Hello,

We supply water-testing and teaching labs, and we need a disposable 10 mL conical centrifuge tube with a screw cap. Technicians fill it, read the volume, shut it, spin it and pour the liquid off the sediment. We expect to sell 5 million a year.

It has to suit equipment the labs already own. Rack holes are 16.3 to 17.5 mm wide at 19.5 mm pitch, and a full rack must take capped tubes. The rotor sleeves have the same holes. They are 80 mm deep from the tube's tip, and their seats are cut for a cone with a 3 mm tip radius that reaches 15 mm diameter at 21 mm. Capped, the tube may be up to 115 mm tall and weigh up to 6 g empty.

It is spun at up to 3000 g at room temperature, with 10 mL of liquid of up to 1.2 g/mL. Volume must be readable in half millilitres from 2 to 10 mL, and the top line must be right within 0.2 mL. Please leave at least 15 mm free above that line. The scale must survive wiping with 70% ethanol and dilute bleach, and people need somewhere to write a sample number. Some labs autoclave the tube first, for 20 minutes at 121 °C with the cap loose.

A tube shut at 20 °C and warmed to 37 °C on its side must not leak; that is about 0.1 bar inside. A gloved hand should shut it in no more than two turns once the thread has caught, and 0.5 N·m must not damage it. Any pressure must escape before the cap comes free.

We are aiming at 6 cents for a tube and cap in bulk. A plastics moulder will make them. He cannot hold small diameters closer than ±0.055 mm, and he has no staff for fitting small pieces together.

Regards,
Purchasing, laboratory consumables

**Design reasoning**

**Ten millilitres in a 16 mm hole**

The sleeve fixes the bottom of the tube: a 3 mm tip radius and a cone that reaches 15 mm diameter at 21 mm, which makes 27.5° included. Above that the hole limits the diameter, so the remaining volume has to go into height. The wall thickness settles how much height.

The spin is the load that matters. Tube and liquid weigh 0.17 N, and 0.17 × 3000 is 510 N on the seat. Spread over the whole cone, that is 510 / 177 mm² = 2.9 MPa, which is harmless. The barrel is worse off, because it stands free in a loose hole and carries the liquid's pressure alone. With 63 mm of liquid above the foot of the barrel, the pressure there is 1200 × 9.81 × 3000 × 0.063 = 2.2 MPa.

I compare three walls. At 0.7 mm the hoop stress is about 2.0 × 6.8 / 0.7 = 19 MPa, roughly two thirds of the 30 MPa at which polypropylene yields. At 1.5 mm the bore shrinks so much that the 10 mL line climbs to about 96 mm. With the same room above it, the capped tube is then between 115 and 116 mm tall, just over the limit, and at over 7 g it is clearly too heavy. At 1.0 mm the stress is 2.2 × 6.5 / 1.0 = 14 to 15 MPa, and the 10 mL line sits at 84 mm. I take 1.0 mm.

The rim goes at 102.4 mm, which leaves 18 mm above the top line. The barrel widens from 15.0 mm at the cone to 15.7 mm at 87.4 mm. That follows the taper the core needs to leave the bore, so the wall stays close to 1 mm all along the barrel. The widest part of the barrel still has 0.6 mm of play in the smallest hole.

For material, polystyrene is clearer but softens well below 121 °C. Polycarbonate survives the autoclave, but it costs more per kilo and is a third denser, which counts against it at 6 cents. Medical polypropylene bears the heat, the ethanol and the bleach. It is translucent, which is enough to see a meniscus through 1 mm.

**Shutting it without a liner**

A foam disc or an O-ring would seal easily. Either one is a third piece to buy and fit, and there is nobody to fit it and little money for it. Relying only on the cap's roof against the rim would make the seal depend on a flat rim and on how hard each user tightens. So I hang a thin ring lip from the roof, moulded in one with the cap, and let it plug the bore.

The lip is 3 mm long, 0.5 mm thick at the root, and 14.07 mm across. The bore measures 13.9 mm where the lip's nose bears, 2.7 mm below the rim. That is 0.17 mm of squeeze. The moulder's ±0.055 mm on each piece turns it into 0.06 to 0.28 mm, so there is always contact. At the tight end, with a modulus of 1300 MPa, the lip sees about 1300 × 0.28 / 14.07 = 26 MPa. That is close to yield, and I would not draw it any tighter.

The top 1.5 mm of the bore flares out to 14.4 mm. This guides the nose in and keeps the lip's root clear of the tube, so the lip can bend. Below the flare the nose travels 1.2 mm along a smooth seat before the roof lands on the rim. The roof is the stop, and it makes a second seal.

The thread has 17 mm major diameter, is right-handed and rounded, and stands 0.6 mm proud of a 15.8 mm neck. From shut, the cap must rise 6.6 mm before the thread lets go. A single start at 2 mm pitch would need 3.3 turns for that. Two starts at the same pitch give a 4 mm lead and 1.65 turns. The helix angle is then 4.4°, well below the friction angle of polypropylene on itself (11° or more), so the cap stays put.

The order of release matters too. The lip is clear of the tube after about 154° of unscrewing, while the thread holds until 594°. Pressure therefore escapes with the cap still captive.

The cap's diameter is a stack: the 17 mm thread, roughly 1 mm of skirt, and 0.2 mm grip ribs. It comes to 19.4 mm, just inside the rack's 19.5 mm pitch. Forty-two shallow flutes leave the ribs standing above a plain 1.9 mm band at the open end.

**Getting both pieces out of the mould**

At 5 million a year, both pieces are injection moulded in multi-cavity tools.

The tube is gated at the middle of its tip, so that the plastic flows evenly around a long, slender core and does not push it aside. I first consider drawing the tube endwise out of a one-piece cavity. That leaves no seam, but the thread, the bead and any engraved line would be trapped. Two slides around the barrel and neck solve this, while a plain cavity forms the cone. The small bead under the cap, 16.5 mm across, gives the slides something to grip as they strip the tube off the core. The bore comes from the core alone, so no seam crosses the seal.

The slides also let me engrave the scale. Ink on a smooth barrel would wear under ethanol, whereas lines 0.1 mm deep hold their ink and still read if it goes. There are 18 lines, from 1.5 to 10 mL in half-millilitre steps, with longer ones at whole millilitres. A 1 mL line would fall on the cone, which the slides do not form. Each line is set from the volume of the bore below it, so the spacing closes slightly toward the top. Their flanks slope at 45°, and all of them lie within one slide. The seams run at 120° and 300° around the barrel, clear of the scale, and leave room for numerals and a writing patch, which are not in the model yet.

The cap is gated in the middle of the roof. A dimple 0.2 mm deep keeps the gate's scar below the surface. Its core unscrews, so the thread runs right up to the ceiling and leaves no collar behind which the core would catch. The lip tapers on its inside, where it shrinks onto the core.

Nothing is bought in except resin, ink and bags. The moulder makes both pieces, inks the tube, and bags tubes and caps apart. The user sets the cap on the neck. The plain 3.8 mm above the thread centres it before the thread catches.

**Against the email**

- Rack and sleeve holes: met, with 0.6 mm of play at the least. The bead starts at 87.4 mm, above the 80 mm sleeve, so the tube always sits on its cone.
- Full rack of capped tubes: to be tested with moulded caps. As drawn, centred caps clear each other by 0.1 mm, but leaning tubes will touch. If they jam, the cap must become narrower.
- Height: met, 103.6 mm.
- Mass: met, about 5 g (tube 4 g, cap 1 g).
- 3000 g with 1.2 g/mL: met by calculation. Even if the thinned wall under the lowest line had to carry its pressure alone, it would see 2.1 × 6.5 / 0.9 = 15 MPa. The barrel and cap pressing down add about 3 MPa of compression along the wall, which leaves a factor of about 1.7 on yield. I would like three on a pressure wall, but the mass limit does not leave room for it. To be proved by spinning: the sleeve catches a barrel that yields, so the three must be shown against splitting. Before release, tubes holding 10 mL at 1.2 g/mL, both fresh and autoclaved, must stay whole at 3 × 3000 = 9000 g in a 17.5 mm sleeve, or the barrel must change.
- Scale steps: drawn, 1.5 to 10 mL, but not met until the lines are numbered.
- Top line within 0.2 mL: a bore off by 0.055 mm shifts it by about 0.08 mL. To be tested by weighing.
- Free height: met, 18 mm to the rim and 15 mm to the lip's nose.
- Wiping and writing: the engraved lines stay when wiped; ink adhesion is to be tested. The numerals must be engraved too, since print on the smooth barrel would wear, and the writing patch must be drawn before release.
- Autoclave: the material bears 121 °C, with the cap turned back far enough to free the lip. Heat can still shrink or warp the pieces, so the seal's fit and the top line are to be measured after 20 minutes of it.
- No leak at 0.1 bar: to be tested, especially at the loosest fit and after long storage, since polypropylene relaxes.
- Two turns: met, 1.65 from where the thread catches. Finding a start can take up to half a turn before that.
- 0.5 N·m: at a friction of 0.2, and with the lip's drag left out, this puts 500 / (8.2 × 0.28 + 7.5 × 0.2) = 130 N on the thread. That is 130 / (3 × π × 16.5 × 0.45) = 2 MPa on the threads' overlap and, over 23 mm² of flat rim, 6 MPa on the rim, both low. Whether the thread can jump is to be tested. At the tightest fit a light close may stop just short of the rim, with the lip already on its seat.
- Venting before release: met.
- Price: not costed. Two pieces in one resin, no liner and no fitting work all serve it, but the moulder must quote for moulding, inking and bagging before the 6 cents can be judged.

One limit remains: polypropylene turns brittle near 0 °C, so this tube is not for freezing.

design.py (build123d, millimetres) builds the pieces and their assembly, and ends with product, the parts list, where each made piece names the folder of its shop programs. Its other words: bodies: what moves as one, the first standing still; joints: a tree, each at 0 in the pose drawn; holds_by: the pair that keeps a setting, or hand, or load; stops: copies that meet at the end of a range; order: each copy with the way it comes from, and how far; show: about six seconds of the product at work; stands: false if it is held, hung or bolted down; comes_out: pulls right out; tube: a soft hose that may be pinched shut; yearly: how many are made in a year; spec: the ratings, loads, sizes and flows of such a product; lead: screwed in along its way; tolerances: datums, sizes and fits that matter, by piece.

FILE: design.py
"""10 mL conical centrifuge tube with a linerless screw cap, both moulded in polypropylene."""
from math import asin, atan2, cos, hypot, pi, radians, sin, tan

from build123d import *


LENGTH = 103.6
MATERIAL = "PP medical"
DRAFT = 0.5  # on the cap's skirt and the tube's sealing seat
SLOPE = tan(radians(DRAFT))

# Cap
CAP_D, CAP_H = 19.4, 14.2
CAP_EDGE_R = 0.5
BAND_H = 1.9
RIBS, RIB_H, FLUTE_R = 42, 0.2, 0.6
ROOF, ROOF_CORNER_R = 1.2, 0.4
CAP_MOUTH_D = 17.4  # clears the bead and the thread's crests
DIMPLE_D, DIMPLE_FLOOR_D, DIMPLE_DEPTH = 3, 2, 0.2  # sinks the gate's scar
LIP_H, LIP_ROOT, LIP_WALL = 3, 0.5, 0.45  # plug seal; drafted inside, where it shrinks onto the core
LIP_FILLET = 0.15
LIP_PRESS = 0.17  # on the diameter; 0.06 to 0.28 with lip and seat both at their limits
NOSE_W, NOSE_H = 0.1, 0.3  # the lip's lead-in
LEAD_IN_W, LEAD_IN_H = 0.2, 0.7  # the skirt's
CAP_Z = LENGTH - CAP_H

# Tube: the barrel fits racks and rotor pockets for 16x100 tubes; a 15 mL rotor takes it in its 16x100 sleeve
BARREL_D, CONE_D, CONE_H, TIP_R = 15.7, 15, 21, 3
WALL = 1
SHOULDER_R = 5
BEAD_D, BEAD_Z, BEAD_H = 16.5, 87.4, 2.5
NECK_D, MOUTH_D, RIM_R = 15.8, 13.9, 0.2
FLARE_W, FLARE_H = 0.25, 1.5  # leads the lip in and leaves its root free to bend
SEAT_H = 4  # the lip's polished seat reaches so far below the rim
TUBE_H = LENGTH - ROOF
SEAL_Z = TUBE_H - LIP_H + NOSE_H  # where the lip's nose bears and the seat measures MOUTH_D
CONE_ANGLE = atan2(CONE_D / 2, CONE_H - TIP_R) - asin(TIP_R / hypot(CONE_D / 2, CONE_H - TIP_R))

THREAD_D = 17
PITCH, STARTS = 2, 2
THREAD_Z, THREAD_H = 92, 6
THREAD_DEPTH = (THREAD_D - NECK_D) / 2  # round form, standing on the neck's full wall
THREAD_PLAY = 0.15  # a side, between the cap's crests and the neck
THREAD_FOOT, THREAD_TOP = THREAD_Z - THREAD_DEPTH, THREAD_Z + THREAD_H + THREAD_DEPTH  # the neck's, with its run-outs
LEAD = PITCH * STARTS

# Graduation: angles run round the barrel from the front toward the right
MARKS_ML = [half / 2 for half in range(3, 21)]
TICK_W, TICK_DEPTH = 0.5, 0.1  # the lines are engraved and hold their ink
TICK_MIDDLE, LONG_TICK, SHORT_TICK = 42, 74, 48
SEAM_ANGLE = 120  # the slides that free the lines meet here and opposite, clear of scale and patch


def cone_points(inset):
    """The tip, the foot of the cone and its shoulder, so far inside the skin."""
    radius = TIP_R - inset
    foot = (radius * cos(CONE_ANGLE), TIP_R - radius * sin(CONE_ANGLE))
    shoulder = (CONE_D / 2 - inset, CONE_H + inset * tan(CONE_ANGLE / 2))
    return (0, inset), foot, shoulder


def bore():
    """The room inside the tube."""
    tip, foot, shoulder = cone_points(WALL)
    seat = [(MOUTH_D / 2 + (z - SEAL_Z) * SLOPE, z) for z in (TUBE_H - SEAT_H, TUBE_H - FLARE_H)]
    with BuildPart() as room:
        with BuildSketch(Plane.XZ) as section:
            with BuildLine():
                TangentArc(tip, foot, tangent=(1, 0))
                Polyline(foot, shoulder, *seat, (MOUTH_D / 2 + FLARE_W, TUBE_H), (0, TUBE_H), tip)
            make_face()
            fillet(section.vertices().sort_by_distance(shoulder)[0], SHOULDER_R - WALL)
        revolve(axis=Axis.Z)
    return room.part


def level(room, millilitres):
    """The height to which so much liquid fills the room."""
    z = CONE_H
    for _ in range(6):
        held = room.split(Plane.XY.offset(z), Keep.BOTTOM).volume
        z += (1000 * millilitres - held) / (pi * MOUTH_D**2 / 4)
    return z


def make_tube():
    room = bore()
    tip, foot, shoulder = cone_points(0)
    bead_foot, bead_top = (BARREL_D / 2, BEAD_Z), (NECK_D / 2, BEAD_Z + BEAD_H)
    rim = (NECK_D / 2, TUBE_H)
    with BuildPart() as tube:
        # Round tip, cone, barrel, bead and threaded neck
        with BuildSketch(Plane.XZ) as section:
            with BuildLine():
                TangentArc(tip, foot, tangent=(1, 0))
                Polyline(foot, shoulder, bead_foot)
                ThreePointArc(bead_foot, (BEAD_D / 2, BEAD_Z + BEAD_H / 2), bead_top)
                Polyline(bead_top, (NECK_D / 2, THREAD_FOOT),
                         (THREAD_D / 2, THREAD_Z), (THREAD_D / 2, THREAD_Z + THREAD_H),
                         (NECK_D / 2, THREAD_TOP), rim, (0, TUBE_H), tip)
            make_face()
            fillet(section.vertices().sort_by_distance(shoulder)[0], SHOULDER_R)
            fillet(section.vertices().sort_by_distance(rim)[0], RIM_R)
        revolve(axis=Axis.Z)
        add(room, mode=Mode.SUBTRACT)
        # Graduation: long lines at whole millilitres, short ones at halves
        for millilitres in MARKS_ML:
            z = level(room, millilitres)
            skin_r = (CONE_D + (BARREL_D - CONE_D) * (z - CONE_H) / (BEAD_Z - CONE_H)) / 2
            arc = SHORT_TICK if millilitres % 1 else LONG_TICK
            with BuildSketch(Plane.XZ.rotated((0, 0, TICK_MIDDLE - arc / 2 - 90))):
                with Locations((skin_r, z)):
                    Trapezoid(TICK_W + 2 * TICK_DEPTH, 2 * TICK_DEPTH, 45, rotation=90)
            revolve(axis=Axis.Z, revolution_arc=arc, mode=Mode.SUBTRACT)
    return tube.part


def make_cap():
    ceiling, dimple_z, thread_z = CAP_H - ROOF, CAP_H - DIMPLE_DEPTH, THREAD_Z - CAP_Z
    edge, corner = (CAP_D / 2 - CAP_H * SLOPE, CAP_H), (THREAD_D / 2, ceiling)
    lip_r, lip_z = (MOUTH_D + LIP_PRESS) / 2, ceiling - LIP_H
    outer_root, inner_root = (lip_r, ceiling), (lip_r - LIP_ROOT, ceiling)
    with BuildPart() as cap:
        # Roof and threaded skirt
        with BuildSketch(Plane.XZ) as section:
            Polygon((CAP_D / 2, 0), edge, (DIMPLE_D / 2, CAP_H), (DIMPLE_FLOOR_D / 2, dimple_z), (0, dimple_z),
                    (0, ceiling), corner, (THREAD_D / 2, thread_z), (CAP_MOUTH_D / 2, thread_z - THREAD_DEPTH),
                    (CAP_MOUTH_D / 2, LEAD_IN_H), (CAP_MOUTH_D / 2 + LEAD_IN_W, 0), align=None)
            # Sealing lip
            Polygon((lip_r - NOSE_W, lip_z), (lip_r, lip_z + NOSE_H), outer_root, inner_root,
                    (lip_r - LIP_WALL, lip_z), align=None)
            for point, radius in [(edge, CAP_EDGE_R), (corner, ROOF_CORNER_R),
                                  (inner_root, ROOF_CORNER_R), (outer_root, LIP_FILLET)]:
                fillet(section.vertices().sort_by_distance(point)[0], radius)
        revolve(axis=Axis.Z)
        # Flutes leave the grip ribs standing above the plain band
        with BuildPart(mode=Mode.PRIVATE) as flute:
            with BuildSketch(Plane.XY.offset(BAND_H)):
                with Locations((CAP_D / 2 - BAND_H * SLOPE - RIB_H + FLUTE_R, 0)):
                    Circle(FLUTE_R)
            extrude(amount=CAP_H, dir=(-SLOPE, 0, 1))
        with PolarLocations(0, RIBS):
            add(flute.part, mode=Mode.SUBTRACT)
    return cap.part


if __name__ == "__main__":
    assembly = Compound(children=[
        Location((0, 0, 0)) * make_tube(),  # Tube-1
        Location((0, 0, CAP_Z)) * make_cap(),  # Cap-1
    ])

THREAD = {"d": THREAD_D, "pitch": PITCH, "starts": STARTS, "form": "round"}
# The neck's grooves are open at both ends; the cap's thread runs out at the ceiling, so that its core screws out freely
NECK_THREAD = {**THREAD, "male": True, "depth": THREAD_DEPTH, "from": [0, 0, THREAD_TOP], "to": [0, 0, THREAD_FOOT]}
CAP_THREAD = {**THREAD, "male": False, "depth": THREAD_DEPTH - THREAD_PLAY,
              "from": [0, 0, THREAD_Z - CAP_Z], "to": [0, 0, CAP_H - ROOF]}

# Degrees from shut at which the lip leaves its seat, then the flare, the thread lets go, and the skirt clears the rim
SEAT_FREE = 360 * (TUBE_H - FLARE_H - SEAL_Z) / LEAD
LIP_FREE = SEAT_FREE + 360 * (FLARE_H * LIP_PRESS / 2 / FLARE_W) / LEAD
THREAD_FREE = 360 * (THREAD_TOP - THREAD_Z) / LEAD
CAP_FREE = 360 * (CAP_H - ROOF + PITCH) / LEAD
PAIR = ["Cap-1", "Tube-1"]
CLOSING_TORQUE, OPENING_TORQUE = 400, 310  # N mm: a usual hand's, which puts 70 N on the rim, and what undoes it
RUNNING_TORQUE = [[10, 120], [SEAT_FREE, 50], [LIP_FREE, 2], [THREAD_FREE, 2]]  # the lip's drag, then the bare thread's
FULL_WEIGHT, RCF = 0.17, 3000  # N with 10 mL at 1.2 g/mL, and times g
SPIN_BAR = 22  # that liquid's pressure at the foot of the barrel
SEAL_BAR = 0.1  # a shut tube warmed from 20 to 37 C
POCKET_H = 80  # the rotor's pocket bears on the cone, with bead and cap clear above it
BY_CAP = {"grip": "Cap-1", "at": [CAP_D / 2, 0, LENGTH - CAP_H / 2], "source": "worked"}
BY_BARREL = {"grip": "Tube-1", "at": [-BARREL_D / 2, 0, 0.75 * TUBE_H], "source": "worked"}
ON_THREAD = {**BY_CAP, "joint": "unscrew", "hold": "Tube-1"}
IN_ROTOR = {**BY_CAP, "mate": "16x100 hole", "by": ["weight"]}

product = {
    "name": "10 mL conical centrifuge tube with screw cap",
    "yearly": 5_000_000,
    "pieces": {
        "Tube": {"folder": "tube", "material": MATERIAL, "finish": "clear", "threads": [NECK_THREAD]},
        "Cap": {"folder": "cap", "material": MATERIAL, "finish": "clear", "threads": [CAP_THREAD]},
    },
    "bodies": {"tube": ["Tube-1"], "cap": ["Cap-1"]},
    # Past THREAD_FREE the hand lifts the cap without turning it
    "joints": [{"name": "unscrew", "type": "screw", "on": "tube", "moves": "cap", "at": [0, 0, THREAD_Z],
                "axis": [0, 0, 1], "pitch": LEAD, "range": [0, CAP_FREE], "comes_out": True, "holds_by": PAIR}],
    "stops": [{"joint": "unscrew", "at": 0, "between": PAIR}],
    "order": [{"put": ["Tube-1"]},
              {"put": ["Cap-1"], "from": [0, 0, 1], "travel": CAP_H, "lead": LEAD, "at": [0, 0, THREAD_Z]}],
    "show": [{"move": {"unscrew": CAP_FREE}, "seconds": 3}, {"move": {"unscrew": 0}, "seconds": 3}],
    "stands": False,
    "tolerances": {  # the two sealing faces
        "Tube": {"features": [{"at": [MOUTH_D / 2, 0, SEAL_Z], "size": "JS11", "ra": 0.4}]},
        "Cap": {"features": [{"at": [(MOUTH_D + LIP_PRESS) / 2, 0, CAP_H - ROOF - FLARE_H], "size": "js11", "ra": 0.4}]},
    },
    "spec": {
        # 121 C holds for autoclaving with the cap loose, not for spinning
        "size": [CAP_D, CAP_D, LENGTH], "grams": 5, "rcf": RCF, "range_c": [0, 121], "celsius": [0, 121],
        "mates": [["Tube-1", "16x100"]],
        "wetted": PAIR, "meets": ["water", "ethanol", "bleach", "autoclave"],
        # The rotor pocket bears on the whole cone, not on the tip alone
        "loads": [{"on": "Tube-1", "newtons": FULL_WEIGHT * RCF, "way": [0, 0, 1], "at": [0, 0, 0]},
                  {"in": "Tube-1", "bar": SPIN_BAR}, {"joint": "unscrew", "newton_metres": 0.5}],
        "flows": [{"of": "water", "bar": SEAL_BAR, "in": [0, 0, CONE_H], "out": [0, 0, LENGTH + 1],
                   "open": {"unscrew": CAP_FREE}, "shut": {"unscrew": 0}}],
        "acts": [
            {"act": "screw cap open", **ON_THREAD, "from": 0, "to": THREAD_FREE, "by": [PAIR],
             "curve": [[0, OPENING_TORQUE], *RUNNING_TORQUE]},
            {"act": "screw cap close", **ON_THREAD, "from": THREAD_FREE, "to": 0, "by": [PAIR],
             "curve": [*reversed(RUNNING_TORQUE), [0, CLOSING_TORQUE]]},
            {"act": "tube into hole", **IN_ROTOR, "curve": [[0, -FULL_WEIGHT], [POCKET_H, -FULL_WEIGHT]]},
            {"act": "tube from hole", **IN_ROTOR, "curve": [[0, FULL_WEIGHT], [POCKET_H, FULL_WEIGHT]]},
            {"act": "pour", **BY_BARREL, "by": ["weight"], "curve": [[0, 0], [70, 3.5], [110, 1]]},  # the cap comes off first
        ],
    },
}
